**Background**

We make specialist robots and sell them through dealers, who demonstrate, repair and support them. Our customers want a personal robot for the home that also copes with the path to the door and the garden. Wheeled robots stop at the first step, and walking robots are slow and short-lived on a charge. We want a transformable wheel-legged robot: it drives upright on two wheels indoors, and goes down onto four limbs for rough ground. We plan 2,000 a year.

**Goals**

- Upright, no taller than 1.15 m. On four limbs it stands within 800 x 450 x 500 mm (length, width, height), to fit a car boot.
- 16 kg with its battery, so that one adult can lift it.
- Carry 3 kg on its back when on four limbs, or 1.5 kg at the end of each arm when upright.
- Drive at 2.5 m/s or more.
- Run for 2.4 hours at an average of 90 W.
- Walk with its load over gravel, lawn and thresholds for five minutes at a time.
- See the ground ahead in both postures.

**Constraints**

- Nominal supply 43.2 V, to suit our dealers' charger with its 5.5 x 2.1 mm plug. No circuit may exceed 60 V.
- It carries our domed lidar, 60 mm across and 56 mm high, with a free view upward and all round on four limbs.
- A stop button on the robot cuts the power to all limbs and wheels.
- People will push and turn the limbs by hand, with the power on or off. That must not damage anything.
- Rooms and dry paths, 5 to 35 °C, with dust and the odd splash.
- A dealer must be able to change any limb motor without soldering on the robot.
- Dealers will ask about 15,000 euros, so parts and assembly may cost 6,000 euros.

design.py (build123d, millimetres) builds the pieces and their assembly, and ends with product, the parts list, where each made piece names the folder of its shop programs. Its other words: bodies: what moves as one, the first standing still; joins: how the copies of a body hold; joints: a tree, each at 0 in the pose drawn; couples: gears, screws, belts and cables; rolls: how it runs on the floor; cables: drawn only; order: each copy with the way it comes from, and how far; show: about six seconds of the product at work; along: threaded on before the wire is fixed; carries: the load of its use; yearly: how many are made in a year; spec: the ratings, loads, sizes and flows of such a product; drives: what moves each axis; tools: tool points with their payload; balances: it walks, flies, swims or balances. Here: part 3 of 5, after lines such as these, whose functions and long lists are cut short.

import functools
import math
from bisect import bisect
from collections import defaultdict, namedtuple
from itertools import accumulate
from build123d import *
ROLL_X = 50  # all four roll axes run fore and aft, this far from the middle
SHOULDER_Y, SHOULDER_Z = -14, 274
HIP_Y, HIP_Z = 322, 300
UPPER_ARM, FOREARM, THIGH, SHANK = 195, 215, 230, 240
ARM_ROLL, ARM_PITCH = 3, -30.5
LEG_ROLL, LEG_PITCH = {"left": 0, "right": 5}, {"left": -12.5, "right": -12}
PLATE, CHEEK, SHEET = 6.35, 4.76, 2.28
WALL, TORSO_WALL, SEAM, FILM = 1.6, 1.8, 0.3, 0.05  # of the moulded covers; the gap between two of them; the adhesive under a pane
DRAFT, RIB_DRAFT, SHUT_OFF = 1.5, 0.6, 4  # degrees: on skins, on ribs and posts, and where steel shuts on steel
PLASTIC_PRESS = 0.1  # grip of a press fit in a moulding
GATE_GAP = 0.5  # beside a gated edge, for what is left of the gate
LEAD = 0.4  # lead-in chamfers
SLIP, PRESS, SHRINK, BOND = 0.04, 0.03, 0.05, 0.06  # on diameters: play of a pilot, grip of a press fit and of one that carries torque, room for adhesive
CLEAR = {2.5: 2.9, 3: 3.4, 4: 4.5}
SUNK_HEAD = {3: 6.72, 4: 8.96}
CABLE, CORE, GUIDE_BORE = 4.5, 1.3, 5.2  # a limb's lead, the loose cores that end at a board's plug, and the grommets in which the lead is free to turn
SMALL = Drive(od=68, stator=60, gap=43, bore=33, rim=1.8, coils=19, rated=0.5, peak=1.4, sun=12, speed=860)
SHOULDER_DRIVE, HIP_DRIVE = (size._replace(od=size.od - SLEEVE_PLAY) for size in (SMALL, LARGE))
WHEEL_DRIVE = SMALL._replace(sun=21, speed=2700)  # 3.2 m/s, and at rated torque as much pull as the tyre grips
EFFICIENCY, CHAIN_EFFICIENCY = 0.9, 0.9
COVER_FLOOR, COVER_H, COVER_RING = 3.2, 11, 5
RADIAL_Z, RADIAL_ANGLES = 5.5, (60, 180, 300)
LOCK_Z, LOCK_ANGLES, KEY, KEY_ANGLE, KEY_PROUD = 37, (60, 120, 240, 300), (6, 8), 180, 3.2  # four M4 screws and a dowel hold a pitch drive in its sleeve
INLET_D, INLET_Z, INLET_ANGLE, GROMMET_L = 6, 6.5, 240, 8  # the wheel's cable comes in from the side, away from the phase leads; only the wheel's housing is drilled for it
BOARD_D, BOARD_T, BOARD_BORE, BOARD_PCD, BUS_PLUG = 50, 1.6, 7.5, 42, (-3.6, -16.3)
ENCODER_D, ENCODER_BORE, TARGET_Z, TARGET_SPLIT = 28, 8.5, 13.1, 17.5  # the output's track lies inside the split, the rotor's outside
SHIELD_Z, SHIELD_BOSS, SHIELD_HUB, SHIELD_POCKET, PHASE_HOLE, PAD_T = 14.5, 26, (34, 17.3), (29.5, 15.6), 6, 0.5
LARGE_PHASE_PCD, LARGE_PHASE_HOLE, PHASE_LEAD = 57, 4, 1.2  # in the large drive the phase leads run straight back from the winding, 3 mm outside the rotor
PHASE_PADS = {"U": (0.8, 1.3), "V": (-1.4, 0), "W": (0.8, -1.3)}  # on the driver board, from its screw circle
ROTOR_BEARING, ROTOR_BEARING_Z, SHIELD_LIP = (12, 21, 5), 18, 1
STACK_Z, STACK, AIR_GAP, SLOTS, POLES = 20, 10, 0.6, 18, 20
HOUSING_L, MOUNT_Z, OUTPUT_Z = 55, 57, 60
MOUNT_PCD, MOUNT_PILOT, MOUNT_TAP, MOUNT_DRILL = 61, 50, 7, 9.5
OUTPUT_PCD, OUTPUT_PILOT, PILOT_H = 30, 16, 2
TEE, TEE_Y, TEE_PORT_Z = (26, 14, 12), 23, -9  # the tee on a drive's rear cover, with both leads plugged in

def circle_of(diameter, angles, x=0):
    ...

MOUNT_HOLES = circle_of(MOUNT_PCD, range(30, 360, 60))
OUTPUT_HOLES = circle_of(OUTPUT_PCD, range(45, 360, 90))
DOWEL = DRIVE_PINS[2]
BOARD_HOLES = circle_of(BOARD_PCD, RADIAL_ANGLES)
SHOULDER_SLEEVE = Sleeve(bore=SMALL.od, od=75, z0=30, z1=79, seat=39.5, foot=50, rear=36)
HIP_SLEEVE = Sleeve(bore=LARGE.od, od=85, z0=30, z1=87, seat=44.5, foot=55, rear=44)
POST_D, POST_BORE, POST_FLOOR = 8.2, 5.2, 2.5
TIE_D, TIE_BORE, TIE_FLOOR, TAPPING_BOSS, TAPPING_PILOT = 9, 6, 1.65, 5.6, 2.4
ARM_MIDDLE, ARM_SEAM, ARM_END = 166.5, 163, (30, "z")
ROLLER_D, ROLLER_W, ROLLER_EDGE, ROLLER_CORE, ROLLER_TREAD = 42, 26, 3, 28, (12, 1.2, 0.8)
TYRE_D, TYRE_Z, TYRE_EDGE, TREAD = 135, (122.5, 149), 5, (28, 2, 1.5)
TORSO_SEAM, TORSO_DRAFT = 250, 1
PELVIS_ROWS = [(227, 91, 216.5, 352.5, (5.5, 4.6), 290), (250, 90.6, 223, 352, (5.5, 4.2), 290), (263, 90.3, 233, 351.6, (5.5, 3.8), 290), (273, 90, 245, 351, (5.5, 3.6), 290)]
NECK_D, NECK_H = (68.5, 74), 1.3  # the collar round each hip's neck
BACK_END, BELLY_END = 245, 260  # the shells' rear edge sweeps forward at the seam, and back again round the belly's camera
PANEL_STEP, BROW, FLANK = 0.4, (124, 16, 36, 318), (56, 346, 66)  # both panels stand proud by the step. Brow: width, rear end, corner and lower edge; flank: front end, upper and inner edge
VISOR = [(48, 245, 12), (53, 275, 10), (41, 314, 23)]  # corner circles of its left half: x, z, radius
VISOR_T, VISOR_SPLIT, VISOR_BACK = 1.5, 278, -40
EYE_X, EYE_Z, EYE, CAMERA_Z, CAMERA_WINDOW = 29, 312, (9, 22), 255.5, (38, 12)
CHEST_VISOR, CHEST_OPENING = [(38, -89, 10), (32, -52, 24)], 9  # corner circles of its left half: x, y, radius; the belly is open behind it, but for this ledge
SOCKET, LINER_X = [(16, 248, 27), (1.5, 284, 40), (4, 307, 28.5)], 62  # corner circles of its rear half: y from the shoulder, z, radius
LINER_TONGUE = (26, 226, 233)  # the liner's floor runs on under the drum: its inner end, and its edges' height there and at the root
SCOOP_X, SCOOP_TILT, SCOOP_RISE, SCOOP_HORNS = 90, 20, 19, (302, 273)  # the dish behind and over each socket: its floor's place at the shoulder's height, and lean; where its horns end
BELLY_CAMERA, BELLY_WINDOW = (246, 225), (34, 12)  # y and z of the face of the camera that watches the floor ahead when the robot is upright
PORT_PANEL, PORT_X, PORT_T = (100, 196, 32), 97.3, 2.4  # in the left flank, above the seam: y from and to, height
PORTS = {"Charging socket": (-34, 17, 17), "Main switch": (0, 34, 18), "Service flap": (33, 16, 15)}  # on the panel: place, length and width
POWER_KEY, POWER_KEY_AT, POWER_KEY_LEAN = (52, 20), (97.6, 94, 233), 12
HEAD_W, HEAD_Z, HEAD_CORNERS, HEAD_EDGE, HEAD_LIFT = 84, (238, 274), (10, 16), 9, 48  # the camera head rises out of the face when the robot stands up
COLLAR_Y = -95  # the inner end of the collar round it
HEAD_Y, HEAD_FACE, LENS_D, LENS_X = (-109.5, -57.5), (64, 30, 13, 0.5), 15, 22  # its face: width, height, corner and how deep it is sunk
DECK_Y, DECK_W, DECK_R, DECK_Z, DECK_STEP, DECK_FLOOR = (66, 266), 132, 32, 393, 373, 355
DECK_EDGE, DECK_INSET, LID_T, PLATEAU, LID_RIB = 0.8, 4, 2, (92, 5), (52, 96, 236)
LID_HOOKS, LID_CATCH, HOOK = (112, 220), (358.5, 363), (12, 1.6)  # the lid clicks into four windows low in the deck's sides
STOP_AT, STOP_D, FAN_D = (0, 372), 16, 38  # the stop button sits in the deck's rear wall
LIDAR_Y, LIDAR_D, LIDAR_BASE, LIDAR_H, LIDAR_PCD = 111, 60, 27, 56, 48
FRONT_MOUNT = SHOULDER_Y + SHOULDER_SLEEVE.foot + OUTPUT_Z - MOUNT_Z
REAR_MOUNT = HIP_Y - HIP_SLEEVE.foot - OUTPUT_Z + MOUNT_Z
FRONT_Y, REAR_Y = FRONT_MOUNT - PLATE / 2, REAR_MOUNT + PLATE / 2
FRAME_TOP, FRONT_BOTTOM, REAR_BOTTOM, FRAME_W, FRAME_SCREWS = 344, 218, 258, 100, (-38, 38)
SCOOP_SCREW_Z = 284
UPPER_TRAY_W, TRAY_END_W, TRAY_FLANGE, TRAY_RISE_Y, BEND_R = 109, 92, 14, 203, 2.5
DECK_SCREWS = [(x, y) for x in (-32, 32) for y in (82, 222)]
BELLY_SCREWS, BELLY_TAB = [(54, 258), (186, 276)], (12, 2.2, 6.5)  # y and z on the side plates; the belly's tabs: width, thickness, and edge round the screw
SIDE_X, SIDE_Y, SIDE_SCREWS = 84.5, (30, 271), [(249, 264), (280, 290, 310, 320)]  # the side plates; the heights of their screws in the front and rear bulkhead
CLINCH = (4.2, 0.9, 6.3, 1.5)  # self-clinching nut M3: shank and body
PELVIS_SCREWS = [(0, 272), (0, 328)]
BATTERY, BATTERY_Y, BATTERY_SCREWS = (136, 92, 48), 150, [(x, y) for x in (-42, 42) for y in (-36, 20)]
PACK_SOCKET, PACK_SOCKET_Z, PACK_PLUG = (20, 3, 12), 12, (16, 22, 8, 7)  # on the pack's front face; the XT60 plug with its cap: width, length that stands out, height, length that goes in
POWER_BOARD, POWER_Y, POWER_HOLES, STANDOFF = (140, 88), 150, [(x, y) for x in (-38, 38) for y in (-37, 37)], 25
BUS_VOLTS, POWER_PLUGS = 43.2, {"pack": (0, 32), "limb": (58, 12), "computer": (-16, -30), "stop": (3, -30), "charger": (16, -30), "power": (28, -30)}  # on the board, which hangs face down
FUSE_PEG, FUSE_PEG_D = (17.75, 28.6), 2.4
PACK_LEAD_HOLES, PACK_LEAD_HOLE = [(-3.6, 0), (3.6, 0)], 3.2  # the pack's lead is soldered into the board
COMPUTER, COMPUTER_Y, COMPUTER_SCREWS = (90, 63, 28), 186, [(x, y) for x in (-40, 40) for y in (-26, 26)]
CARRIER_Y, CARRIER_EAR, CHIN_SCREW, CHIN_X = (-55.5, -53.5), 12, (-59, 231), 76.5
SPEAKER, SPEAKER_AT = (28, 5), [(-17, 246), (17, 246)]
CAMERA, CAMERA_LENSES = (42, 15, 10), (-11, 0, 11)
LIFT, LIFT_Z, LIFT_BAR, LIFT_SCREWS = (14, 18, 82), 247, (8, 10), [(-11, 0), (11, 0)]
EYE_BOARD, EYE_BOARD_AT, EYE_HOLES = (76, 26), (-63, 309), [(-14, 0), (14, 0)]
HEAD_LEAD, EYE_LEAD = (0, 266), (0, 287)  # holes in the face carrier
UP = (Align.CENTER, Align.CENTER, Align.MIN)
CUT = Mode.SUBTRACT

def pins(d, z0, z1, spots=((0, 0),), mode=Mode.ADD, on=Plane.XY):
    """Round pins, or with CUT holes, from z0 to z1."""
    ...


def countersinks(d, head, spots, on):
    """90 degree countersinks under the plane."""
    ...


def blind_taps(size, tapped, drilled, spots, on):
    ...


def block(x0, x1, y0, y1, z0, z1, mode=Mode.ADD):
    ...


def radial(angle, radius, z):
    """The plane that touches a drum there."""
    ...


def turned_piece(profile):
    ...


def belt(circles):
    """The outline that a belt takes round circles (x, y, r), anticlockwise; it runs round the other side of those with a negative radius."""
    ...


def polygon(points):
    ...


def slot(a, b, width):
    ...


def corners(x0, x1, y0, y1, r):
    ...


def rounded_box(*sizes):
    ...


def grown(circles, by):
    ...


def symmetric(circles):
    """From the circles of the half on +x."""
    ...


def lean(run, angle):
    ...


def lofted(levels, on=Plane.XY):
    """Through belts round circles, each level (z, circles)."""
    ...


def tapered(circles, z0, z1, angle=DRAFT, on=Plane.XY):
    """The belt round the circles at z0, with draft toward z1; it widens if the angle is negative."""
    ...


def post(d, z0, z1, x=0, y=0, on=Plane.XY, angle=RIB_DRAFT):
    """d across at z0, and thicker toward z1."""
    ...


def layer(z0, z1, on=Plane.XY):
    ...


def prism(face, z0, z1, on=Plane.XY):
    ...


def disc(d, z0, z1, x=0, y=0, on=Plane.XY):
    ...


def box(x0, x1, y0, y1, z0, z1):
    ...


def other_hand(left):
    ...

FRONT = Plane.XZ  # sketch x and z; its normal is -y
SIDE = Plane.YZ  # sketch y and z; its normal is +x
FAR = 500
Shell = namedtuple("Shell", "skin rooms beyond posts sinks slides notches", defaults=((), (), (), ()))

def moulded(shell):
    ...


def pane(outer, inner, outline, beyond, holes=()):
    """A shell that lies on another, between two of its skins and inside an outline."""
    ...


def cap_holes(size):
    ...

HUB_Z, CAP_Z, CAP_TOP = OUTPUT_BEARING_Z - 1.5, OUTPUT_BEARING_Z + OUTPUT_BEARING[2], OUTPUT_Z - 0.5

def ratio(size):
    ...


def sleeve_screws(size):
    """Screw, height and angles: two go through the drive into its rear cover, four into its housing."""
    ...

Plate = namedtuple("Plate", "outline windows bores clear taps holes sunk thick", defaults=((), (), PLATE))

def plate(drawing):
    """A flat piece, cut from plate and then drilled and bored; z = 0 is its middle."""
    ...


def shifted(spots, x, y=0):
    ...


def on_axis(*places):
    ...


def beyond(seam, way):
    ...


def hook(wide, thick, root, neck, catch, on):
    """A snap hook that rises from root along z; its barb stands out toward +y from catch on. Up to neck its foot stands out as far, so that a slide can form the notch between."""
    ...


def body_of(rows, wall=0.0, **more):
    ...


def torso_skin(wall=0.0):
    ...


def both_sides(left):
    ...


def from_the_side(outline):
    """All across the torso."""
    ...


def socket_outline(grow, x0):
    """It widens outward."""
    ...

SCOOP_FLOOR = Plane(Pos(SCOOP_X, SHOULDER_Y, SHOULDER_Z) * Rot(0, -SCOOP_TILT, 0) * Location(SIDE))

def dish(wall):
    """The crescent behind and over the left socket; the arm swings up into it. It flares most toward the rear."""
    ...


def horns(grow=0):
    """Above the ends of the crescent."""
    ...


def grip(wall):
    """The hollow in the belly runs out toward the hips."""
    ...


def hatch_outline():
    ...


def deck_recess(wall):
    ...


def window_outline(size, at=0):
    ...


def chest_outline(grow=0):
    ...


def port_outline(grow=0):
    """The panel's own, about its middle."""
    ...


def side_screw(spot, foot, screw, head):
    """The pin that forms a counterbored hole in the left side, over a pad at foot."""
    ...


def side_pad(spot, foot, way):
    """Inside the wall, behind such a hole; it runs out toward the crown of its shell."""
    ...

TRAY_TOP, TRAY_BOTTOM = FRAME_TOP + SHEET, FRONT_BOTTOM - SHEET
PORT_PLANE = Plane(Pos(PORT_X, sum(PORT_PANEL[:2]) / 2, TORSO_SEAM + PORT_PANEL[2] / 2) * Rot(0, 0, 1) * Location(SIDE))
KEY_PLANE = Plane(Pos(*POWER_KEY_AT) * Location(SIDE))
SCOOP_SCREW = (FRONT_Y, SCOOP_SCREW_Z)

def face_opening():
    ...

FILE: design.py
def waist():
    """Behind the shells' swept edge."""
    return from_the_side(belt([(BACK_END - 6, TORSO_SEAM, 9), (BACK_END + 2, TORSO_SEAM - 9, 8), (BELLY_END + 20, TORSO_SEAM - 26, 4), (BELLY_END + 20, TORSO_SEAM + 40, 4), (BACK_END + 4, TORSO_SEAM + 20, 4)]))


def rear_end(y, way):
    """Behind a plane that leans forward from the seam."""
    return from_the_side(polygon([(y + lean(150, 3), TORSO_SEAM - way * 150), (FAR, TORSO_SEAM - way * 150), (FAR, TORSO_SEAM + way * 150), (y - lean(150, 3), TORSO_SEAM + way * 150)]))


@functools.cache
def back_shell():
    (wide, rear, corner, low), (front, top, inner), wall = BROW, FLANK, TORSO_WALL
    brow = tapered(corners(-wide / 2, wide / 2, VISOR_BACK - 20, rear, corner), low, DECK_Z)
    flanks = both_sides(prism(belt([(front + 2, TORSO_SEAM - 20, 2), (300, TORSO_SEAM - 20, 2), (300, top - 2, 2), (front + 14, top - 8, 8)]), inner, 120, SIDE))
    skin = torso_skin() + [torso_skin(-PANEL_STEP) & panel for panel in (brow, *flanks)] - [deck_recess(0), rear_end(BACK_END, 1)]
    room = torso_skin(wall) - [deck_recess(wall), rear_end(BACK_END - wall, 1)]
    pelvis = prism(belt(symmetric([(86, TORSO_SEAM - 10, 7), (80, 300, 11.6), (60, 322, 30.6)])), -FAR, 14 - BACK_END, FRONT)
    openings, port = [pelvis, waist(), prism(hatch_outline(), TRAY_TOP, DECK_Z)], prism(belt(port_outline()), -6, 40, PORT_PLANE) + prism(rounded_box(-48, 48, -20, -15, 1), -6, 40, PORT_PLANE)
    socket = (socket_outline(0, LINER_X - 14) + (dish(WALL + FILM) & horns(FILM))) - layer(0, TORSO_SEAM - 10)
    return Shell(skin, [room, *openings], beyond(TORSO_SEAM, 1), [post(7, TRAY_TOP, DECK_FLOOR, *spot) for spot in DECK_SCREWS], [disc(CLEAR[3], TRAY_TOP, DECK_Z, *spot) for spot in DECK_SCREWS],
                 [pair for hole in (socket, waist() & layer(88, FAR, SIDE)) for pair in zip(("+X", "-X"), both_sides(hole))], [face_opening(), port])


def make_back():
    return moulded(back_shell())


def belly_tab(y, z):
    """It rises from the belly's floor, and is screwed to the left side plate."""
    (wide, thick, edge), x = BELLY_TAB, SIDE_X + SHEET
    outline = corners(x, x + thick, y - wide / 2, y + wide / 2, 0.5)
    return tapered(outline, z + edge, 200, -RIB_DRAFT) - box(0, x, -FAR, FAR, z - 2 * edge - 1, FAR)


@functools.cache
def belly_shell():
    wall, (y, seat), x = TORSO_WALL, BELLY_CAMERA, SIDE_X + SHEET
    skin = torso_skin() - [grip(0), rear_end(BELLY_END + 1.5, -1)]
    openings = [waist(), chest_outline(-CHEST_OPENING)]
    window = [(way * (BELLY_WINDOW[0] - BELLY_WINDOW[1]) / 2, y, BELLY_WINDOW[1] / 2) for way in (-1, 1)]
    posts = [tapered(grown(window, 1.4), seat, 200, -RIB_DRAFT), *both_sides(side_pad(CHIN_SCREW, CHIN_X, -1)), *[tab for spot in BELLY_SCREWS for tab in both_sides(belly_tab(*spot))]]
    holes = [both_sides(hole) for hole in (socket_outline(0, LINER_X + 2) & layer(0, TORSO_SEAM + 4), side_screw(CHIN_SCREW, CHIN_X, 3, TIE_BORE),
                                           *[disc(CLEAR[3], x, x + BELLY_TAB[1] + 1, *spot, SIDE) + post(6, x + BELLY_TAB[1], 140, *spot, SIDE) for spot in BELLY_SCREWS])]
    key = prism(window_outline(POWER_KEY), -8, 60, KEY_PLANE)
    return Shell(skin, [torso_skin(wall) - grip(wall), *openings], beyond(TORSO_SEAM, -1), posts, [tapered(window, seat, 180, -RIB_DRAFT)],
                 [*[pair for hole in holes for pair in zip(("+X", "-X"), hole)], ("+X", key)], [face_opening()])


def make_belly():
    return moulded(belly_shell())


def torso_pane(outline, beyond_it, holes=()):
    return pane(torso_skin(-FILM - VISOR_T), torso_skin(-FILM), outline, beyond_it, holes)


def eye_outline(x, grow=0, below=0):
    wide, tall = EYE
    return prism(rounded_box(x - wide / 2 - grow, x + wide / 2 + grow, EYE_Z - tall / 2 - below, EYE_Z + tall / 2 + grow, 3 + grow), 0, FAR, FRONT)


def face_pane(z0, z1, holes):
    return torso_pane(tapered(symmetric(VISOR), -VISOR_BACK, 120, -RIB_DRAFT, FRONT) & layer(z0, z1), layer(-FAR, 5 - VISOR_BACK, FRONT), holes)


def visor():
    return face_pane(VISOR_SPLIT + GATE_GAP, FAR, [eye_outline(x, FILM, GATE_GAP) for x in (EYE_X, -EYE_X)])


def make_visor():
    return moulded(visor())


def head_outline(grow=0):
    (low, high), (front, back) = HEAD_Z, HEAD_CORNERS
    return grown(symmetric([(HEAD_W / 2 - front, low + front, front), (HEAD_W / 2 - back, high - back, back)]), grow)


def sensor_window():
    """Its collar guides the head."""
    collar, way = (tapered(head_outline(grow), -COLLAR_Y, -HEAD_Y[0], -DRAFT, FRONT) for grow in (1.8, 0.6))
    return face_pane(0, VISOR_SPLIT, [])._replace(posts=[collar], sinks=[way])


def make_sensor_window():
    return moulded(sensor_window())


def eye():
    return torso_pane(eye_outline(EYE_X), layer(-FAR, 60, FRONT))


@functools.cache
def make_left_eye():
    return moulded(eye())


def make_right_eye():
    with BuildPart() as piece:
        add(make_left_eye().mirror(Plane.YZ))
    return piece.part


def chest_visor():
    """The radios look out through it."""
    return torso_pane(chest_outline(), layer(TORSO_SEAM - 12, FAR))


def make_chest_visor():
    return moulded(chest_visor())


LINER_GATE = (LINER_TONGUE[0], SHOULDER_Y, SOCKET[0][1] - SOCKET[0][2] + lean(LINER_X - LINER_TONGUE[0], TORSO_DRAFT) + FILM + WALL / 2)


def socket_liner():
    foot = tapered(corners(SHOULDER_Y + 16, 60, SHOULDER_Z - 37, SHOULDER_Z + 39, 8), LINER_X - 1, 85.8, SHUT_OFF, SIDE)  # the sleeve's foot passes here
    x, tip, root = LINER_TONGUE
    over_tongue = prism(polygon([(x - 1, tip), (LINER_X, root), (LINER_X, FAR), (x - 1, FAR)]), -FAR, FAR, FRONT)
    under_scoop = layer(-WALL - FILM, FAR, SCOOP_FLOOR) & horns(FILM).rotate(Axis((77, 0, SCOOP_HORNS[0]), (0, 1, 0)), 2 * DRAFT)  # the steps in its rim lean
    return Shell(socket_outline(-FILM, x) - over_tongue - foot, [socket_outline(-FILM - WALL, x - 2)], layer(-FAR, FAR) - (torso_skin(-0.2) - under_scoop))


@functools.cache
def make_left_socket_liner():
    return moulded(socket_liner())


def make_right_socket_liner():
    with BuildPart() as piece:
        add(make_left_socket_liner().mirror(Plane.YZ))
    return piece.part


def scoop():
    """It is a piece of its own, since the back's core could not leave from behind it"""
    return Shell(torso_skin() - dish(0), [layer(-FAR, FAR) - dish(WALL), layer(-FAR, FAR) - horns(), socket_outline(-FILM - WALL, LINER_X - 14)], layer(-FAR, 40, SIDE), [post(POST_D, SIDE_X, 110, *SCOOP_SCREW, SIDE)], [side_screw(SCOOP_SCREW, SIDE_X, 2.5, POST_BORE)])


@functools.cache
def make_left_scoop():
    return moulded(scoop())


def make_right_scoop():
    with BuildPart() as piece:
        add(make_left_scoop().mirror(Plane.YZ))
    return piece.part

PELVIS_END = PELVIS_ROWS[-1][0]


def pelvis_shell():
    necks, (bore, collar), end = [(x, HIP_Z) for x in (ROLL_X, -ROLL_X)], NECK_D, (3.2, "flat")
    skin = body_of(PELVIS_ROWS, end=end, draft=0) + [post(collar - 2, -PELVIS_END - NECK_H, 0.5 - PELVIS_END, *neck, FRONT, 30) for neck in necks]
    camera = tapered(corners(-CAMERA[0] / 2 - 3, CAMERA[0] / 2 + 3, 205, BELLY_CAMERA[1] + CAMERA[2] + 3, 2), -220, -BELLY_CAMERA[0] - CAMERA[1] / 2 - 1, SHUT_OFF, FRONT)
    rooms = [body_of(PELVIS_ROWS, WALL, end=end, draft=0), camera, *[disc(bore, -FAR, 3 - PELVIS_END, *neck, FRONT) for neck in necks]]
    seat = REAR_MOUNT + PLATE
    return Shell(skin, rooms, layer(-PELVIS_ROWS[0][0] - 1, 0, FRONT), [disc(7, -PELVIS_END, -seat, *spot, FRONT) for spot in PELVIS_SCREWS], [disc(CLEAR[3], -PELVIS_END - 5, -seat, *spot, FRONT) for spot in PELVIS_SCREWS])


def make_pelvis_cover():
    return moulded(pelvis_shell())


def port_hole(name, grow=0):
    x, long, wide = PORTS[name]
    return rounded_box(x - long / 2 - grow, x + long / 2 + grow, -wide / 2 - grow, wide / 2 + grow, 2 + grow)


def make_port_panel():
    with BuildPart() as piece:
        add(prism(belt(port_outline(-FILM)), -PORT_T / 2, PORT_T / 2))
        add([prism(port_hole(name), -PORT_T, PORT_T) for name in PORTS], mode=CUT)
    return piece.part


def port_body(name, deep, proud):
    """A part that is pressed into the panel as far as its flange."""
    add(prism(port_hole(name, PRESS / 2), -deep, PORT_T / 2))
    add(prism(port_hole(name, 0.8), PORT_T / 2, PORT_T / 2 + proud))


def make_charging_socket():
    with BuildPart() as piece:
        port_body("Charging socket", 8.5, 0.6)
        pins(11, 0, 5, on_axis(PORTS["Charging socket"][0]), CUT)
        pins(5.7, -7, 0, on_axis(PORTS["Charging socket"][0]), CUT)
        pins(2, -7, -1, on_axis(PORTS["Charging socket"][0]))
    return piece.part


def make_main_switch():
    with BuildPart() as piece:
        port_body("Main switch", 8, 0.6)
        add(prism(port_hole("Main switch", -1.5), PORT_T / 2, PORT_T / 2 + 3))
        with Locations((PORTS["Main switch"][0], 0, PORT_T / 2 + 3)), GridLocations(3, 1, 9, 1):
            Box(1, PORTS["Main switch"][2], 0.8, mode=CUT)  # ribs for the thumb
    return piece.part


def make_service_socket():
    """Its flap is shut."""
    with BuildPart() as piece:
        port_body("Service flap", 4.5, 0.6)
        add(prism(port_hole("Service flap", -1), PORT_T / 2, PORT_T / 2 + 1.2))
    return piece.part


def key_body(grow, back, proud):
    """Its face leans with the flank."""
    return prism(window_outline([size + grow for size in POWER_KEY]), back, 10) - layer(proud, FAR, Plane(Rot(POWER_KEY_LEAN, 0, 0)))


def make_power_button():
    with BuildPart() as piece:
        add(key_body(PLASTIC_PRESS, -8, 0.4))
        add(key_body(-2.4, -4, 5), mode=CUT)
    return piece.part


def make_power_key():
    with BuildPart() as piece:
        add(key_body(-3, -4, 1.2))
    return piece.part


LENS_Y = HEAD_Y[0] + HEAD_EDGE + HEAD_FACE[1] / 2 + 0.5
HEAD_FACE_PLANE = Plane((0, LENS_Y, HEAD_Z[0] + lean(HEAD_Y[1] - LENS_Y, RIB_DRAFT)), x_dir=(1, 0, 0), z_dir=(0, 0, -1))
LENS_SPOTS = [(-LENS_X, 0), (LENS_X, 0)]


def head_body(wall):
    with BuildPart() as body:
        add(tapered(head_outline(-wall), -HEAD_Y[1], -HEAD_Y[0] - wall, RIB_DRAFT, FRONT))
        fillet(body.edges().group_by(Axis.Y)[0], HEAD_EDGE - wall)
    return body.part


def head_face():
    """What is sunk into the side of the head that looks ahead when the robot is upright: an oblong, and the holes for both lenses."""
    wide, tall, corner, deep = HEAD_FACE
    return prism(rounded_box(-wide / 2, wide / 2, -tall / 2, tall / 2, corner), -deep, 30, HEAD_FACE_PLANE) + [disc(LENS_D, -4, 0, *spot, HEAD_FACE_PLANE) for spot in LENS_SPOTS]


def make_head():
    with BuildPart() as piece:
        add(head_body(0))
        add(head_body(TORSO_WALL), mode=CUT)
        add(prism(window_outline(CAMERA_WINDOW, CAMERA_Z), -HEAD_Y[0] - 3, FAR, FRONT), mode=CUT)
        add(head_face(), mode=CUT)
    return piece.part


def make_lens():
    """A camera module; z = 0 is the underside of its bezel."""
    return turned_piece([(0, -5.5), (LENS_D - BOND, -5.5, LEAD), (LENS_D - BOND, 0), (LENS_D + 2, 0), (LENS_D + 2, 0.6), (LENS_D - 2, 0.6), (LENS_D - 6, -1.2), (6, -1.2), (3, -0.5), (0, -0.3)])


def make_head_base():
    """It is screwed to the lift's bar, and the head is bonded over it."""
    with BuildPart() as piece:
        add(tapered(head_outline(-TORSO_WALL - 2 * FILM), -HEAD_Y[1], -HEAD_Y[1] + 5, RIB_DRAFT, FRONT))
        add(tapered(head_outline(-TORSO_WALL - WALL), -HEAD_Y[1] + 2, -HEAD_Y[1] + 6, -DRAFT, FRONT), mode=CUT)
        pins(CLEAR[3], 0, FAR, [(0, LIFT_Z)], CUT, FRONT)
        pins(6, 0, FAR, [HEAD_LEAD], CUT, FRONT)
    return piece.part


def make_lift_case():
    """z = 0 is its flange's face, on the axis of the bar."""
    wide, tall, long = LIFT
    with BuildPart() as piece:
        add(prism(rounded_box(-wide / 2, wide / 2, -tall / 2, tall / 2, 2), -long, 0))
        add(prism(slot(*LIFT_SCREWS, 8), -6.5, 0))
        block(*[way * (size / 2 + FILM) for size in LIFT_BAR for way in (-1, 1)], -HEAD_LIFT - 22, 0, CUT)
        pins(3, -6.5, 0, LIFT_SCREWS, CUT)
    return piece.part


BAR_END = CARRIER_Y[1] - HEAD_Y[1]


def make_lift_bar():
    with BuildPart() as piece:
        block(*[way * size / 2 for size in LIFT_BAR for way in (-1, 1)], -HEAD_LIFT - 22, BAR_END)
        pins(3, BAR_END - 8, BAR_END, mode=CUT)
    return piece.part


def make_depth_camera():
    """z = 0 is its face."""
    wide, tall, deep = CAMERA
    with BuildPart() as piece:
        add(prism(rounded_box(-wide / 2, wide / 2, -tall / 2, tall / 2, 5), -deep, 0))
        pins(8, 0, 1.2, on_axis(*CAMERA_LENSES))  # two lenses and the projector
        pins(4.5, 0.7, 1.2, on_axis(*CAMERA_LENSES), CUT)
    return piece.part


# ======== Deck
LID_Z, DECK_INSIDE = DECK_Z - LID_T + 1, DECK_FLOOR + TORSO_WALL
COMPUTER_Z, LID_TOP = DECK_INSIDE + 3, LID_Z + LID_T
REAR_WALL = Plane((0, DECK_Y[1] - lean(DECK_Z - STOP_AT[1], RIB_DRAFT), 0), x_dir=(1, 0, 0), z_dir=(0, -1, 0))
HOOK_X = DECK_W / 2 - DECK_INSET - TORSO_WALL - lean(DECK_Z - LID_CATCH[1], RIB_DRAFT)


def deck_outline(inset=0):
    return corners(inset - DECK_W / 2, DECK_W / 2 - inset, DECK_Y[0] + inset, DECK_Y[1] - inset, DECK_R - inset)


def deck_body(wall):
    """The tray's foot is drawn in at the front and the sides."""
    foot = [(x, y + DECK_INSET * (y > COMPUTER_Y), r) for x, y, r in deck_outline(DECK_INSET + wall)]
    well = tapered(foot, DECK_Z, DECK_FLOOR + wall, RIB_DRAFT)
    return tapered(deck_outline(wall), DECK_Z, DECK_STEP + wall, RIB_DRAFT) + well.fillet(1.5 * TORSO_WALL - wall, well.edges().group_by(Axis.Z)[0])


def deck_windows():
    """Air slots and the stop button's hole in the rear wall; the windows for the lid's hooks in the left one."""
    slots = [prism(rounded_box(x - 1.75, x + 1.75, DECK_INSIDE + 3, LID_Z - 6, 1.5), -5, 4, REAR_WALL) for way in (1, -1) for x in range(way * 17, way * 34, way * 6)]
    return [disc(STOP_D + 0.2, -5, 4, *STOP_AT, REAR_WALL), *slots], [box(HOOK_X - 1, FAR, y - HOOK[0] / 2 - 0.2, y + HOOK[0] / 2 + 0.2, *LID_CATCH) for y in LID_HOOKS]


def make_deck():
    rear, side = deck_windows()
    with BuildPart() as piece:
        add(deck_body(0))
        chamfer(piece.edges().group_by(Axis.Z)[-1], DECK_EDGE)
        add(deck_body(TORSO_WALL), mode=CUT)
        for y in (*LID_RIB[1:], COMPUTER_Y - 20):  # the lid rests on these ribs
            add(both_sides(tapered(corners(DECK_W / 2 - DECK_INSET - 1, DECK_W / 2 - 1, y - 0.6, y + 0.6, 0.4), LID_Z, DECK_STEP + 1, -RIB_DRAFT)))
        pins(9, DECK_INSIDE, COMPUTER_Z, shifted(COMPUTER_SCREWS, 0, COMPUTER_Y))
        pins(CLEAR[3], DECK_FLOOR, COMPUTER_Z, shifted(COMPUTER_SCREWS, 0, COMPUTER_Y) + DECK_SCREWS, CUT)
        countersinks(CLEAR[3], SUNK_HEAD[3] + 0.4, shifted([(x, -y) for x, y in COMPUTER_SCREWS], 0, -COMPUTER_Y), Plane((0, 0, DECK_FLOOR), x_dir=(1, 0, 0), z_dir=(0, 0, -1)))
        add(prism(hatch_outline(), DECK_FLOOR, DECK_INSIDE), mode=CUT)
        add([*rear, *[window for left in side for window in both_sides(left)]], mode=CUT)
    return piece.part


LIDAR_SCREWS = shifted(circle_of(LIDAR_PCD, range(45, 360, 90)), 0, LIDAR_Y)
MIC_HOLES = [(PLATEAU[0] / 2 + 8, y) for y in range(172, 230, 11)]
MICROPHONES = [(s * x, y) for x, y in (MIC_HOLES[0], MIC_HOLES[3]) for s in (1, -1)]


def plateau(wall):
    """The raised middle of the lid rises gently behind the lidar."""
    wide, tall = PLATEAU
    return lofted([(LID_TOP - wall, corners(-wide / 2 - 3, wide / 2 + 3, LIDAR_Y + 32, 242, 10)), (LID_TOP + tall - wall, corners(5 - wide / 2, wide / 2 - 5, LIDAR_Y + 75, 234, 8))])


def make_deck_lid():
    """The computer's fan draws air from the torso through the hatch; the baffle sends it through the fins to the slots in the deck's rear wall."""
    x, y0, y1 = LID_RIB
    with BuildPart() as piece:
        add(prism(belt(deck_outline(TORSO_WALL + GATE_GAP)), LID_Z, LID_TOP))
        chamfer(piece.edges().group_by(Axis.Z)[-1], DECK_EDGE)
        add(plateau(0))
        add(plateau(LID_T), mode=CUT)
        add(both_sides(tapered(corners(x - 3, x - 1.7, y0, y1, 0.5), LID_Z + 0.5, LID_Z - 6, RIB_DRAFT)))  # ribs
        baffle = COMPUTER_Y + FAN_D / 2 + 3
        add(tapered(corners(-40, 40, baffle, baffle + 1.3, 0.5), LID_TOP + PLATEAU[1] - 1, COMPUTER_Z + COMPUTER[2] + 0.5, RIB_DRAFT))
        add([hook(*HOOK, -LID_Z - 0.5, -LID_Z - 0.5, FILM - LID_CATCH[1], Pos(way * (HOOK_X - FILM), y) * Rot(0, 0, -90 * way) * Rot(0, 180, 0)) for way in (1, -1) for y in LID_HOOKS])
        pins(CLEAR[3], LID_Z, LID_TOP, LIDAR_SCREWS, CUT)
        pins(16, LID_Z, LID_TOP, [(0, LIDAR_Y)], CUT)
        pins(2, LID_Z, FAR, MIC_HOLES + [(-x, y) for x, y in MIC_HOLES], CUT)
        with Locations((18, 202, LID_TOP + PLATEAU[1])):
            Box(1.2, 28, 0.8, mode=CUT)  # a shallow line on the plateau
    return piece.part


def make_lidar():
    with BuildPart() as piece:
        pins(LIDAR_D, 0, LIDAR_BASE)
        with Locations((0, 0, LIDAR_BASE / 2)), PolarLocations(LIDAR_D / 2, 40):
            Box(2.4, 2, LIDAR_BASE - 5, mode=CUT)  # cooling ribs
        pins(LIDAR_D - 2, LIDAR_BASE, LIDAR_H)
        fillet(piece.edges().group_by(Axis.Z)[-1], 23)
        pins(3, 0, 7, shifted(LIDAR_SCREWS, 0, -LIDAR_Y), CUT)
    return piece.part


# ======== Frame and what it carries
def bulkhead(axis_z, bottom, flank):
    """Drawn in x and z; both roll drives are screwed to one face."""
    w, centres = FRAME_W / 2 - 6, [(ROLL_X, axis_z), (-ROLL_X, axis_z)]
    outline = [(w, bottom + 6, 6), *flank, (w, FRAME_TOP - 6, 6)]
    return outline + [(-x, z, r) for x, z, r in outline[::-1]], [(MOUNT_PILOT, centres)], [(3, [spot for centre in centres for spot in shifted(MOUNT_HOLES, *centre)])]


FRONT_OUTLINE, FRONT_BORES, FRONT_CLEAR = bulkhead(SHOULDER_Z, FRONT_BOTTOM, [(SIDE_X - 6, SIDE_SCREWS[0][0] - 2, 6), (SIDE_X - 3, SCOOP_SCREW_Z + 3, 3)])
REAR_OUTLINE, REAR_BORES, REAR_CLEAR = bulkhead(HIP_Z, REAR_BOTTOM, [(SIDE_X - 4, z, 4) for z in (SIDE_SCREWS[1][0] - 2, SIDE_SCREWS[1][-1] + 2)])
FRONT_PLATE = Plate(FRONT_OUTLINE, [((-28, 324), (28, 324), 22), ((0, 246), (0, 296), 18), ((-30, 229), (30, 229), 9)], FRONT_BORES, FRONT_CLEAR, [])
REAR_PLATE = Plate(REAR_OUTLINE, [((0, 288), (0, 312), 16)], REAR_BORES, REAR_CLEAR, [(3, PELVIS_SCREWS)])
EDGE_TAP, EDGE_DRILL = 6.5, 8.5


def edge_taps(bottom, sides, lugs):
    """(screw, the plane at the mouth) of each tapped hole in a bulkhead's edge."""
    rows = [(3, Plane((x, z, 0), z_dir=(0, way, 0))) for z, way in ((FRAME_TOP, 1), (bottom, -1)) for x in FRAME_SCREWS]
    rows += [(3, Plane((way * SIDE_X, z, 0), z_dir=(way, 0, 0))) for way in (1, -1) for z in sides]
    return rows + [(2.5, Plane((way * SIDE_X, SCOOP_SCREW_Z, 0), z_dir=(way, 0, 0))) for way in (1, -1) if lugs]


def tapped_bulkhead(drawing, taps):
    with BuildPart() as piece:
        add(plate(drawing))
        for size, mouth in taps:
            blind_taps(size, EDGE_TAP, EDGE_DRILL, [(0, 0)], mouth)
    return piece.part


def make_front_bulkhead():
    return tapped_bulkhead(FRONT_PLATE, edge_taps(FRONT_BOTTOM, SIDE_SCREWS[0], True))


def make_rear_bulkhead():
    return tapped_bulkhead(REAR_PLATE, edge_taps(REAR_BOTTOM, SIDE_SCREWS[1], False))


SIDE_HOLES = [(y, z) for y, heights in zip((FRONT_Y, REAR_Y), SIDE_SCREWS) for z in heights]
SIDE_OUTLINE = [(SIDE_Y[0] + 3, 246, 3), (230, 256.5, -20), (SIDE_Y[1] - 3, SIDE_SCREWS[1][0] - 2, 3), (SIDE_Y[1] - 3, SIDE_SCREWS[1][-1] + 2, 3), (SIDE_Y[0] + 3, 274, 3)]


@functools.cache
def make_left_side_plate():
    """With the trays, the two side plates close the frame to a box that takes the hips' torque."""
    with BuildPart() as piece:
        extrude(belt(SIDE_OUTLINE), SHEET)
        pins(CLEAR[3], 0, SHEET, SIDE_HOLES, CUT)
        pins(CLINCH[0], 0, SHEET, BELLY_SCREWS, CUT)
        countersinks(CLEAR[3], SUNK_HEAD[3], SIDE_HOLES, Plane.XY.offset(SHEET))
    return piece.part


def make_right_side_plate():
    return other_hand(make_left_side_plate())


TRAY_Y = (FRONT_MOUNT - PLATE, REAR_MOUNT + PLATE)
UPPER_CLEAR = [(x, y) for x in FRAME_SCREWS for y in (FRONT_Y, REAR_Y)] + shifted(POWER_HOLES, 0, POWER_Y)
UPPER_WINDOWS, FLANGE_Y = [((0, 110), (0, 128), 40), ((0, 200), (0, 236), 30)], (FRONT_MOUNT + 2, 200)
LOWER_CLEAR = [(x, FRONT_Y) for x in FRAME_SCREWS] + shifted(BATTERY_SCREWS, 0, BATTERY_Y)
LOWER_WINDOWS, STEP_WINDOW = [((-10, 87), (10, 87), 44), ((0, 139), (0, 165), 44)], ((0, 224), (0, 246), 24)  # with the belly off, a hand reaches the pack's plug through the first


def bent(points):
    """The section of a bent sheet: points are the corners of one face, and the metal lies on their left."""
    ways = [(Vector(b) - Vector(a)).normalized() for a, b in zip(points, points[1:])]
    lefts = [Vector(-w.Y, w.X) for w in ways]
    other = [Vector(p) + SHEET * n for p, n in zip(points, [lefts[0], *[a + b for a, b in zip(lefts, lefts[1:])], lefts[-1]])]
    with BuildSketch() as section:
        Polygon(*points, *other[::-1], align=None)
        for corner, across, a, b in zip(points[1:], other[1:], ways, ways[1:]):
            for spot, outer in ((corner, a.cross(b).Z > 0), (across, a.cross(b).Z < 0)):
                fillet(section.vertices().sort_by_distance(Vector(spot))[0], BEND_R + SHEET * outer)
    return section.sketch.face()


def make_upper_tray():
    w, low = UPPER_TRAY_W / 2, FRAME_TOP - TRAY_FLANGE
    with BuildPart() as piece:
        add(prism(bent([(-w, low), (-w, FRAME_TOP), (w, FRAME_TOP), (w, low)]), -FLANGE_Y[1], -FLANGE_Y[0], FRONT))
        block(-TRAY_END_W / 2, TRAY_END_W / 2, *TRAY_Y, FRAME_TOP, TRAY_TOP)
        add([prism(slot(*window), FRAME_TOP, TRAY_TOP) for window in UPPER_WINDOWS], mode=CUT)
        pins(CLEAR[3], FRAME_TOP, TRAY_TOP, UPPER_CLEAR, CUT)
        pins(CLINCH[0], FRAME_TOP, TRAY_TOP, DECK_SCREWS, CUT)
    return piece.part


def make_lower_tray():
    w, step = FRAME_W / 2, REAR_BOTTOM - SHEET
    with BuildPart() as piece:
        add(prism(bent([(TRAY_Y[0], TRAY_BOTTOM), (TRAY_RISE_Y, TRAY_BOTTOM), (TRAY_RISE_Y, step), (TRAY_Y[1], step)]), -w, w, SIDE))
        add([prism(slot(*window), TRAY_BOTTOM, FRONT_BOTTOM) for window in LOWER_WINDOWS], mode=CUT)
        add(prism(slot(*STEP_WINDOW), step, REAR_BOTTOM), mode=CUT)  # for the belly camera's cable
        pins(CLEAR[3], TRAY_BOTTOM, FRONT_BOTTOM, LOWER_CLEAR, CUT)
        pins(CLEAR[3], step, REAR_BOTTOM, [(x, REAR_Y) for x in FRAME_SCREWS], CUT)
    return piece.part


EYE_PLANE = Plane(Pos(0, *EYE_BOARD_AT) * Location(FRONT))  # the eye board's back
CARRIER_OUTLINE = symmetric([(CHIN_X - 1, CHIN_SCREW[1] - 3, 1), (CHIN_X - 1, CHIN_SCREW[1] + 2, 1), (44, 260, -26), (16, EYE_BOARD_AT[1], 6)])


def make_face_carrier():
    """A ribbed wall across the nose, which holds the head's lift and the eye board."""
    (front, rear), (y, z), ear = CARRIER_Y, CHIN_SCREW, CARRIER_EAR
    eyes = shifted(EYE_HOLES, 0, EYE_BOARD_AT[1])
    with BuildPart() as piece:
        add(prism(belt(CARRIER_OUTLINE), -rear, -front, FRONT))
        add(tapered(corners(ear - CHIN_X - 1, CHIN_X - ear + 1, z - 1, z + 1, 0.5), -front, 14 - front, RIB_DRAFT, FRONT))
        add(both_sides(tapered(corners(17.5, 19, HEAD_Z[1] + 3, eyes[0][1] - 2, 0.5), -front, 6 - front, RIB_DRAFT, FRONT)))
        add(both_sides(prism(belt([(y, z, 3), (front, z - 2.7, 0.5), (front, z + 2.7, 0.5)]), CHIN_X - ear, CHIN_X, SIDE)))
        add([post(TAPPING_BOSS, -EYE_BOARD_AT[0], -front, *spot, FRONT) for spot in eyes])
        add([post(TAPPING_PILOT, -rear, 20 - rear, *spot, FRONT) for spot in eyes], mode=CUT)
        add(both_sides(disc(TAPPING_PILOT, CHIN_X - ear + 1.5, CHIN_X, y, z, SIDE)), mode=CUT)
        pins(CLEAR[3], -rear, -front, shifted(LIFT_SCREWS, 0, LIFT_Z), CUT, FRONT)
        pins(8, -rear, -front, [HEAD_LEAD, EYE_LEAD], CUT, FRONT)
        add(prism(rounded_box(-LIFT_BAR[0] / 2 - 1, LIFT_BAR[0] / 2 + 1, LIFT_Z - LIFT_BAR[1] / 2 - 1, LIFT_Z + LIFT_BAR[1] / 2 + 1, 1), -rear, -front, FRONT), mode=CUT)
    return piece.part


def bare_board(size, holes):
    with BuildPart() as piece:
        with BuildSketch():
            RectangleRounded(*size, 3)
        extrude(amount=BOARD_T)
        pins(3.2, 0, BOARD_T, holes, CUT)
    return piece.part


def make_power_board():
    with BuildPart() as piece:
        add(bare_board(POWER_BOARD, POWER_HOLES))
        pins(FUSE_PEG_D, 0, BOARD_T, [FUSE_PEG], CUT)
        pins(PACK_LEAD_HOLE, 0, BOARD_T, shifted(PACK_LEAD_HOLES, *POWER_PLUGS["pack"]), CUT)
    return piece.part


def make_eye_board():
    return bare_board(EYE_BOARD, EYE_HOLES)


def make_standoff():
    flats, tapped_for = 5.5, 8
    with BuildPart() as piece:
        pins(1.18 * flats, 0, STANDOFF)
        chamfer(piece.edges().filter_by(GeomType.CIRCLE), 0.08 * flats)
        with BuildSketch():
            RegularPolygon(flats / 2, 6, major_radius=False, rotation=30)
        extrude(amount=STANDOFF, mode=Mode.INTERSECT)
        for z in (0, STANDOFF - tapped_for):
            pins(3, z, z + tapped_for, mode=CUT)
    return piece.part


PACK_FACE = -BATTERY[1] / 2 - PACK_SOCKET[1]


def pack_plug_nose():
    """The key shape of an XT60: two corners are bevelled. y = 0 is the socket's mouth."""
    wide, _, tall, nose = PACK_PLUG
    x, z = wide / 2 - 1, tall / 2 - 1
    return prism(polygon([(-x, -z), (x, -z), (x, z - 2), (x - 2, z), (2 - x, z), (-x, z - 2)]), -nose, 0, FRONT)


def make_pack_plug():
    wide, long, tall, _ = PACK_PLUG
    with BuildPart() as piece:
        block(-wide / 2, wide / 2, -long, 0, -tall / 2, tall / 2)
        chamfer(piece.edges().filter_by(Axis.Y), 1)
        add(pack_plug_nose())
    return piece.part


def make_battery():
    wide, _, tall = PACK_SOCKET
    with BuildPart() as piece:
        Box(*BATTERY, align=UP)
        fillet(piece.edges().filter_by(Axis.Y), 8)
        pins(3, 0, 7, BATTERY_SCREWS, CUT)
        block(-wide / 2, wide / 2, PACK_FACE, 0, PACK_SOCKET_Z - tall / 2, PACK_SOCKET_Z + tall / 2)  # its keyed socket
        add(Pos(0, PACK_FACE, PACK_SOCKET_Z) * pack_plug_nose(), mode=CUT)
    return piece.part


def make_computer():
    wide, deep, tall = COMPUTER
    with BuildPart() as piece:
        Box(wide, deep, 10, align=UP)
        with Locations((0, 0, 10)), GridLocations(5, 1, 13, 1):
            Box(1.5, deep - 8, tall - 10, align=UP)
        pins(FAN_D + 2, 16, tall, mode=CUT)
        pins(FAN_D, 10, tall - 2)  # its fan
        pins(3, 0, 7, COMPUTER_SCREWS, CUT)
    return piece.part


def make_speaker():
    d, tall = SPEAKER
    return turned_piece([(0, 0), (16, 0), (16, tall - 3), (d, tall - 2), (d, tall), (d - 4, tall), (d - 5, tall - 0.5), (0, tall - 1.5)])


def make_microphone():
    return turned_piece([(0, -2.7), (6, -2.7), (6, 0), (0, 0)])


def make_stop_button():
    return turned_piece([(0, -20), (STOP_D - 2, -20), (STOP_D - 2, -12), (STOP_D, -12), (STOP_D, 0), (20, 0), (20, 2.5), (15, 2.5), (15, 6), (22, 6, 0.6), (22, 10), (18, 11.5), (0, 12)])


def panel_nut(d, flats):
    with BuildPart() as piece:
        with BuildSketch():
            RegularPolygon(flats / 2, 6, major_radius=False)
            Circle(d / 2, mode=CUT)
        extrude(amount=2)
    return piece.part


# ======== Where each copy stands, what it moves with, and when it goes in
PLACES, BODIES = defaultdict(list), {"torso": []}
JOINS, JOINTS, COUPLES, DRIVES, CABLES, TOOLS, WHEELS = [], [], [], [], [], [], []
FLIP = Rot(180, 0, 0)
OUT, IN = (0, 0, 1), (0, 0, -1)
WORLD = Location()
HARNESS, LEAD_WIRE = "black rubber", "red plastic"


class Side:
    """Everything is laid out for the left side; the right side is its mirror image."""

    def __init__(self, name):
        self.name, self.sign = name, -1 if name == "right" else 1

    def mirrored(self, v):
        return [round(c, 4) for c in (self.sign * v.X, v.Y, v.Z)]

    def point(self, frame, *local):
        return self.mirrored((frame * Pos(*local)).position)

    def way(self, frame, local):
        return self.mirrored((frame * Pos(*local)).position - frame.position)

    def put(self, piece, place, body, flat=False):
        """A piece that is its own mirror image about XZ, or if flat about XY, serves both sides. One with {} in its name is handed."""
        piece = piece.format(self.name.title())
        if self.sign < 0:
            flip = lambda v: (-v.X, v.Y, v.Z)
            plane = Plane(place)
            place = Location(Plane(flip(plane.origin), flip(plane.x_dir), flip(plane.z_dir))) * (FLIP if flat else WORLD)
        PLACES[piece].append(place)
        copy = f"{piece}-{len(PLACES[piece])}"
        BODIES.setdefault(body, []).append(copy)
        return copy

    def step(self, copies, frame=None, way=OUT, travel=40):
        copies = [copies] if isinstance(copies, str) else list(copies)
        return {"put": copies, **({"from": self.way(frame, way), "travel": travel} if frame is not None else {})}

    def group(self, name, steps, frame=None, way=OUT, travel=80):
        name = f"{self.name} {name}".strip()
        return [{"group": name, "steps": steps}, self.step(f"@{name}", frame, way, travel)]

    def screws(self, piece, frame, body, spots=((0, 0),), travel=30):
        """Screws that bear on the frame's XY plane, and the step that puts them in."""
        return self.step([self.put(piece, frame * Pos(*spot), body) for spot in spots], frame, OUT, travel)

    def hinge(self, name, on, moves, frame, limits=None, **more):
        axis = [self.sign * c for c in self.way(frame, OUT)]
        JOINTS.append({"name": name, "type": "hinge", "on": on, "moves": moves, "at": self.point(frame, 0, 0, 0), "axis": axis, **({"range": [round(a, 1) for a in limits]} if limits else {}), **more})

    def cable(self, d, finish, *stops):
        """Each stop: body, frame, point and direction in that frame."""
        CABLES.append({"d": d, "finish": finish, "through": [[body, self.point(frame, *at), self.way(frame, way)] for body, frame, at, way in stops]})


MIDDLE = Side("")
BOARD_FACE = COVER_H - BOARD_T
POWER_Z = FRAME_TOP - STANDOFF
PLUG_Z, LIMB_PLUG_Z = POWER_Z - 14, POWER_Z - BOARD_T - 28  # where the leads leave the power board's small plugs, and its XT60s
TEE_IN, TEE_OUT = (((way * TEE[0] / 2, TEE_Y, TEE_PORT_Z), (-1, 0, 0)) for way in (1, -1))
INTO_TUBE = [((0, 0, 7), OUT), ((0, 0, TARGET_Z), OUT)]
TO_AXIS = [TEE_OUT, ((-26.5, 9, TEE_PORT_Z), (0, -1, 0)), ((-12.5, -4, TEE_PORT_Z + 1), (1, 0, 0.2)), *INTO_TUBE]  # a loose loop from a roll drive's tee into its tube
HIP_LOOP = [TEE_OUT, ((-30, 3, TEE_PORT_Z), (0, -1, 0)), ((0, -31, TEE_PORT_Z), (1, 0, 0)), ((26, -12, TEE_PORT_Z), (0, 1, 0)), ((13, 2, TEE_PORT_Z + 1.5), (-1, 0, 0.2)), *INTO_TUBE]  # and a longer one in the hip's cap
TO_ROLL_TEE = {-1: [((68, 126.5, 275.5), (1, -1, 0.1)), ((77, 116, 283.5), (0.3, -0.8, 1))], 1: [((70.5, 171.5, 275.5), (1, 0.7, 0.1)), ((77, 184, 276.5), (0, 1, 0.1))]}  # from the power board, forward and aft
TO_PITCH_TEE = {SHOULDER_SLEEVE: [((47, 0, 14), (-1, 0, 0)), ((36.5, 5, 0.5), (0.2, 0.4, -1)), ((31.5, 14, -10.5), (-1, 1, -0.4))], HIP_SLEEVE: [((52, 0, 6), (-1, 0, 0)), ((41, 2, -0.5), (-0.5, 0.3, -1))]}  # through the sleeve's channel


def under(frame, z=0):
    return frame * Pos(0, 0, z) * FLIP


OWN_PIECES = {SHOULDER_DRIVE: {"* housing": "Shoulder housing", "Front cap": "Shoulder cap"}, HIP_DRIVE: {"* housing": "Hip housing"}, WHEEL_DRIVE: {n: f"Wheel {n.strip('* ').lower()}" for n in ("* housing", "Sun shaft", "Ring gear", "Planet carrier")}}


def phase_leads(size):
    """The large drive's come straight out of the rotor's room, and are drawn taut and soldered when the end shield is in."""
    if size.stator == SMALL.stator:
        return [(2.5, [((BOARD_PCD / 2, 0, COVER_H), OUT), ((BOARD_PCD / 2 + 0.5, 0, SHIELD_Z), (0.3, 0, 1)), ((size.gap / 2 + 2.3, 0, STACK_Z - 3.5), (1, 0, 0.3))])]
    leads = []
    for dx, dy in PHASE_PADS.values():
        pad, hole = Vector(BOARD_PCD / 2 + dx, dy, BOARD_FACE - 0.5), Vector(LARGE_PHASE_PCD / 2 + dx / 2, dy / 2, BOARD_FACE - 0.5)
        crown = (pad + hole) / 2 - Vector(0, 0, (hole - pad).length / 2)
        leads.append((PHASE_LEAD, [((pad.X, pad.Y, BOARD_FACE), IN), (tuple(crown), tuple(hole - pad)), (tuple(hole), OUT), ((hole.X, hole.Y, STACK_Z - (size.coils - STACK) / 2), OUT)]))
    return leads


def board_tail(size, joint, way):
    """The loose cores that end in the driver board's plug. way: the side of the axis on which that lies."""
    if size is WHEEL_DRIVE:
        x, y = circle_of(BOARD_D + 1, [way * INLET_ANGLE])[0]
        stops = [((x, y, INLET_Z), (-x, -y, -8)), ((-5, 0, COVER_FLOOR + CORE), (0.2, way, 0))]
    elif joint and size is SMALL:  # one flat turn of slack in the rear cover, so that the elbow is plugged in with the arm held 60 mm off
        turn = [((0, 0, PILOT_H), OUT), ((5, 0, 6.2), (1, -0.1, 0)), ((16, -11, 5), (0, -1, 0)), ((0, -21, 5), (-1, 0, 0)), ((-18, -7, 5), (0, 1, 0)), ((-9.5, 3.5, 5.5), (1, 0.5, 0.2))]
        stops = [((x, way * y, z), (a, way * b, c)) for (x, y, z), (a, b, c) in turn]
    else:
        stops = [((0, TEE_Y - TEE[1] / 2 + 1.5, -TEE[2] / 4), (0, -1, 0)), ((0, 4.5, 2.5), OUT) if way > 0 else ((4, 2.5, 1.5), (0, -0.6, 1))]
    return [*stops, ((BUS_PLUG[0], way * (abs(BUS_PLUG[1]) - 4), BOARD_FACE - 1), (0, way, 0))]

def drive(side, name, size, case, on, output, moves, limits=None, closed=RADIAL_ANGLES, joint=None):
    """One joint drive: its case on one body, its output on the next, its rotor between. Gives the steps that build it."""
    kind, name = "Small" if size.stator == SMALL.stator else "Large", f"{side.name} {name}"
    spins, own = f"{name} rotor", OWN_PIECES.get(size, {})
    put = lambda names, place, body: {n: side.put(own.get(n, n.replace("*", kind)), place, body) for n in names.split(", ")}
    part = {**put("* housing, * stator, * end shield, Ring gear, Output outer ring, Front cap, Lip seal, Encoder head", case, on), **put("* rotor, * rotor hub, Sun shaft, Rotor target", case, spins),
            **put("Output hub, Planet carrier, Output inner ring, Clamp nut, Cable tube, Output target", output, moves), **put("Output dowel", output * Pos(*DOWEL, OUTPUT_Z - 5), moves), **put("Snap ring", case * Pos(0, 0, ROTOR_BEARING_Z), on),
            **put("Bearing shim", case * Pos(0, 0, CAP_Z), on), **put("Thermal pad", case * Pos(0, 0, COVER_H), on), **put("Driver board", under(case, COVER_H), on)}
    seats = [case * Pos(0, 0, ROTOR_BEARING_Z + k * ROTOR_BEARING[2]) for k in (1, 0)]
    bearings = [(side.put("Rotor outer ring", seat, on), side.put("Rotor inner ring", seat, spins)) for seat in seats]
    JOINS.extend([part[a], part[b], how] for a, b, how in [
        ("* stator", "* housing", "glue"), ("* end shield", "* housing", "press"), ("Ring gear", "* housing", "press"), ("Lip seal", "Front cap", "press"), ("Encoder head", "Driver board", "solder"),
        ("* rotor", "* rotor hub", "glue"), ("* rotor hub", "Sun shaft", "glue"), ("Rotor target", "Sun shaft", "glue"),
        ("Planet carrier", "Output hub", "press"), ("Planet carrier", "Output hub", "glue"), ("Output inner ring", "Output hub", "press"), ("Cable tube", "Output hub", "glue"), ("Output target", "Cable tube", "glue"), ("Output dowel", "Output hub", "press"), ("Snap ring", "* end shield", "snap")])
    for outer, inner in bearings:
        JOINS.extend([[outer, part["* end shield"], "press"], [inner, part["Sun shaft"], "press"]])
    side.hinge(name, on, moves, case, limits)
    side.hinge(spins, on, spins, case)
    COUPLES.append({"follows": spins, "drive": name, "ratio": ratio(size), "between": [part["Sun shaft"], part["Planet carrier"]], "unit": True})
    torque = ratio(size) * EFFICIENCY * (CHAIN_EFFICIENCY if joint else 1)
    DRIVES.append({"joint": joint or name, "by": [part["* stator"], part["* rotor"]], "rated": round(size.rated * torque, 1), "peak": round(size.peak * torque, 1), "speed": size.speed, "brake": False})
    for d, stops in (*phase_leads(size), (CORE, board_tail(size, joint, side.sign))):
        side.cable(d, LEAD_WIRE, *[(on, case, *stop) for stop in stops])

    def step(names, way=None, travel=40):
        return side.step([part[n] for n in names.split(", ")], case if way else None, way, travel)

    def pushed_in(piece, place, body, into, way):
        part.update(put(piece, place, body))
        JOINS.append([part[piece], part[into], "press"])
        return step(piece, way, 15)

    rotor_steps = [step("Sun shaft"), *side.group(f"{name} magnets", [step("* rotor hub"), step("* rotor", IN)], case, IN, 30)]
    shield_steps = [step("* end shield"), *[side.step(pair, case, IN, 20) for pair in bearings], step("Snap ring", IN, 20)]
    output_steps = [step("Output hub"), step("Planet carrier", IN), step("Output outer ring, Output inner ring", OUT), step("Clamp nut", OUT), step("Cable tube", OUT, 60), step("Output dowel", OUT)]
    board_steps = [step("Driver board"), step("Encoder head", OUT)]
    if kind == "Large":
        shield_steps.append(pushed_in("Lead sleeve", case * Pos(LARGE_PHASE_PCD / 2, 0), on, "* end shield", IN))
    if size is not WHEEL_DRIVE and not joint:  # a lead passes through it
        board_steps.append(pushed_in("Board grommet", case * Pos(0, 0, BOARD_FACE), on, "Driver board", IN))
        output_steps.append(pushed_in("Cord grip" if size is SHOULDER_DRIVE else "Hub grommet", under(output, OUTPUT_Z + PILOT_H), moves, "Output hub", OUT))
    steps = [step("* housing"), step("* stator", IN),
             *side.group(f"{name} rotor set", [*shield_steps, *side.group(f"{name} rotor shaft", rotor_steps, case, OUT, 30), step("Rotor target", IN)], case, IN, 50),
             step("Ring gear", OUT), *side.group(f"{name} output", output_steps, case, OUT, 60),
             step("Output target", IN), step("Bearing shim", OUT, 20), *side.group(f"{name} cap", [step("Front cap"), step("Lip seal", OUT)], case, OUT, 20),
             step("Thermal pad", IN), *side.group(f"{name} board", board_steps, case, IN, 30), side.screws("Screw M2.5x5", under(case, BOARD_FACE), on, BOARD_HOLES)]
    if closed:
        steps += rear_cover_steps(side, name, kind, size, case, on, closed)
    if size is WHEEL_DRIVE:
        mouth = case * Location(radial(side.sign * INLET_ANGLE, size.od / 2 - 0.3, INLET_Z))
        grommet = side.put("Grommet", mouth, on)
        JOINS.append([grommet, part["* housing"], "press"])
        steps.append(side.step(grommet, mouth, OUT, 12))
    if size in (SHOULDER_DRIVE, HIP_DRIVE):
        seat = case * Location(radial(KEY_ANGLE, size.od / 2 + KEY_PROUD - KEY[1], LOCK_Z))
        key = side.put("Sleeve key", seat, on)
        JOINS.append([key, part["* housing"], "press"])
        steps.insert(1, side.step(key, seat, OUT, 12))
    return steps


def rear_cover_steps(side, name, kind, size, case, on, angles):
    """The tee's tail is plugged onto the board before the cover is closed, and its slack is drawn out through the grommet."""
    cover = side.put(f"{kind} rear cover", case, on)
    steps = [side.step(cover, case, IN)]
    if size is not WHEEL_DRIVE:
        grommet, tee = side.put("Cover grommet", case, on), side.put("Tee", case * Pos(0, TEE_Y), on)
        JOINS.extend([[grommet, cover, "press"], [tee, cover, "glue"]])
        steps = side.group(f"{name} back", [side.step(cover), side.step(grommet, case, IN, 15), side.step(tee, case, IN, 15)], case, IN, 40)
    return [*steps, *radial_screws(side, "Sunk screw M3x8", case, on, size.od, RADIAL_Z, angles)]


def radial_screws(side, piece, frame, body, od, z, angles):
    return [side.screws(piece, frame * Location(radial(angle, od / 2 - 0.2, z)), body, travel=15) for angle in angles]


def mounted_drive(side, name, size, case, on, *rest, **more):
    """A drive that is screwed to a plate by its front face."""
    return [*side.group(f"{name} drive", drive(side, name, size, case, on, *rest, **more), case, IN, 30), side.screws("Screw M3x14", case * Pos(0, 0, MOUNT_Z + PLATE), on, MOUNT_HOLES)]


def sleeved_drive(side, name, size, case, on, *rest):
    """A drive that slides into a sleeve, which two of its rear cover's screws pass through."""
    return [*drive(side, name, size, case, on, *rest, closed=RADIAL_ANGLES[1:2]), side.screws("Button screw M3x8", case * Pos(0, 0, MOUNT_Z), on, cap_holes(size))]


LIMB = Location(SIDE)


def rolled(y, z, roll):
    return Pos(ROLL_X, y, z) * Rot(0, -roll, 0) * Pos(-ROLL_X, 0, 0) * LIMB


def bend_to_floor(height, roll, pitch, upper, lower, middle, d, width, edge):
    """How far elbow or knee bends when its roller or wheel stands on the floor."""
    sin, cos = math.sin(math.radians(roll)), math.cos(math.radians(roll))
    axle = (d / 2 - edge) * cos + (width / 2 - edge) * sin + edge
    drop = (height + (middle - ROLL_X) * sin - axle) / cos + upper * math.sin(math.radians(pitch))
    return pitch + 180 - math.degrees(math.asin(drop / lower))


ELBOW_BEND = bend_to_floor(SHOULDER_Z, ARM_ROLL, ARM_PITCH, UPPER_ARM, FOREARM, ARM_MIDDLE, ROLLER_D, ROLLER_W, ROLLER_EDGE)
KNEE_BEND = {name: bend_to_floor(HIP_Z, LEG_ROLL[name], LEG_PITCH[name], THIGH, SHANK, sum(TYRE_Z) / 2, TYRE_D, TYRE_Z[1] - TYRE_Z[0], TYRE_EDGE) for name in LEG_ROLL}


def roll_joint(side, name, size, upright, turned_to, limits, end):
    """Roll drive and sleeve. Gives the steps for the drive, and the sleeve's screws."""
    body, behind = f"{side.name} {name}", Location(Plane((size.foot + OUTPUT_Z, 0, ROLL_X), x_dir=(0, 0, 1), z_dir=(-1, 0, 0)))
    case, output, pitch_case = upright * behind, turned_to * behind, turned_to * Pos(0, 0, size.rear)
    steps = mounted_drive(side, f"{name} roll", SMALL, case, "torso", output, body, limits)
    x, y = POWER_PLUGS["limb"][0], POWER_Y + end * POWER_PLUGS["limb"][1]
    side.cable(CABLE, HARNESS, *[("torso", WORLD, (x, y, z), IN) for z in (PLUG_Z, LIMB_PLUG_Z)], *[("torso", WORLD, *stop) for stop in TO_ROLL_TEE[end]], ("torso", case, *TEE_IN))
    side.cable(CABLE, HARNESS, *[("torso", case, *stop) for stop in TO_AXIS], *[(body, pitch_case, *stop) for stop in (*TO_PITCH_TEE[size], TEE_IN)])
    return steps, output, side.screws("Screw M4x20", output * Pos(0, 0, OUTPUT_Z + size.foot - size.seat), body, OUTPUT_HOLES, 110)


def locked_in(side, size, frame, body):
    """A pitch drive is screwed into its sleeve; its tee is reached through the sleeve's open end."""
    return [step for screw, at, angles in sleeve_screws(size) for step in radial_screws(side, f"Sunk screw M{screw}x{12 if screw == 3 else 8}", frame, body, size.od, at, angles)]
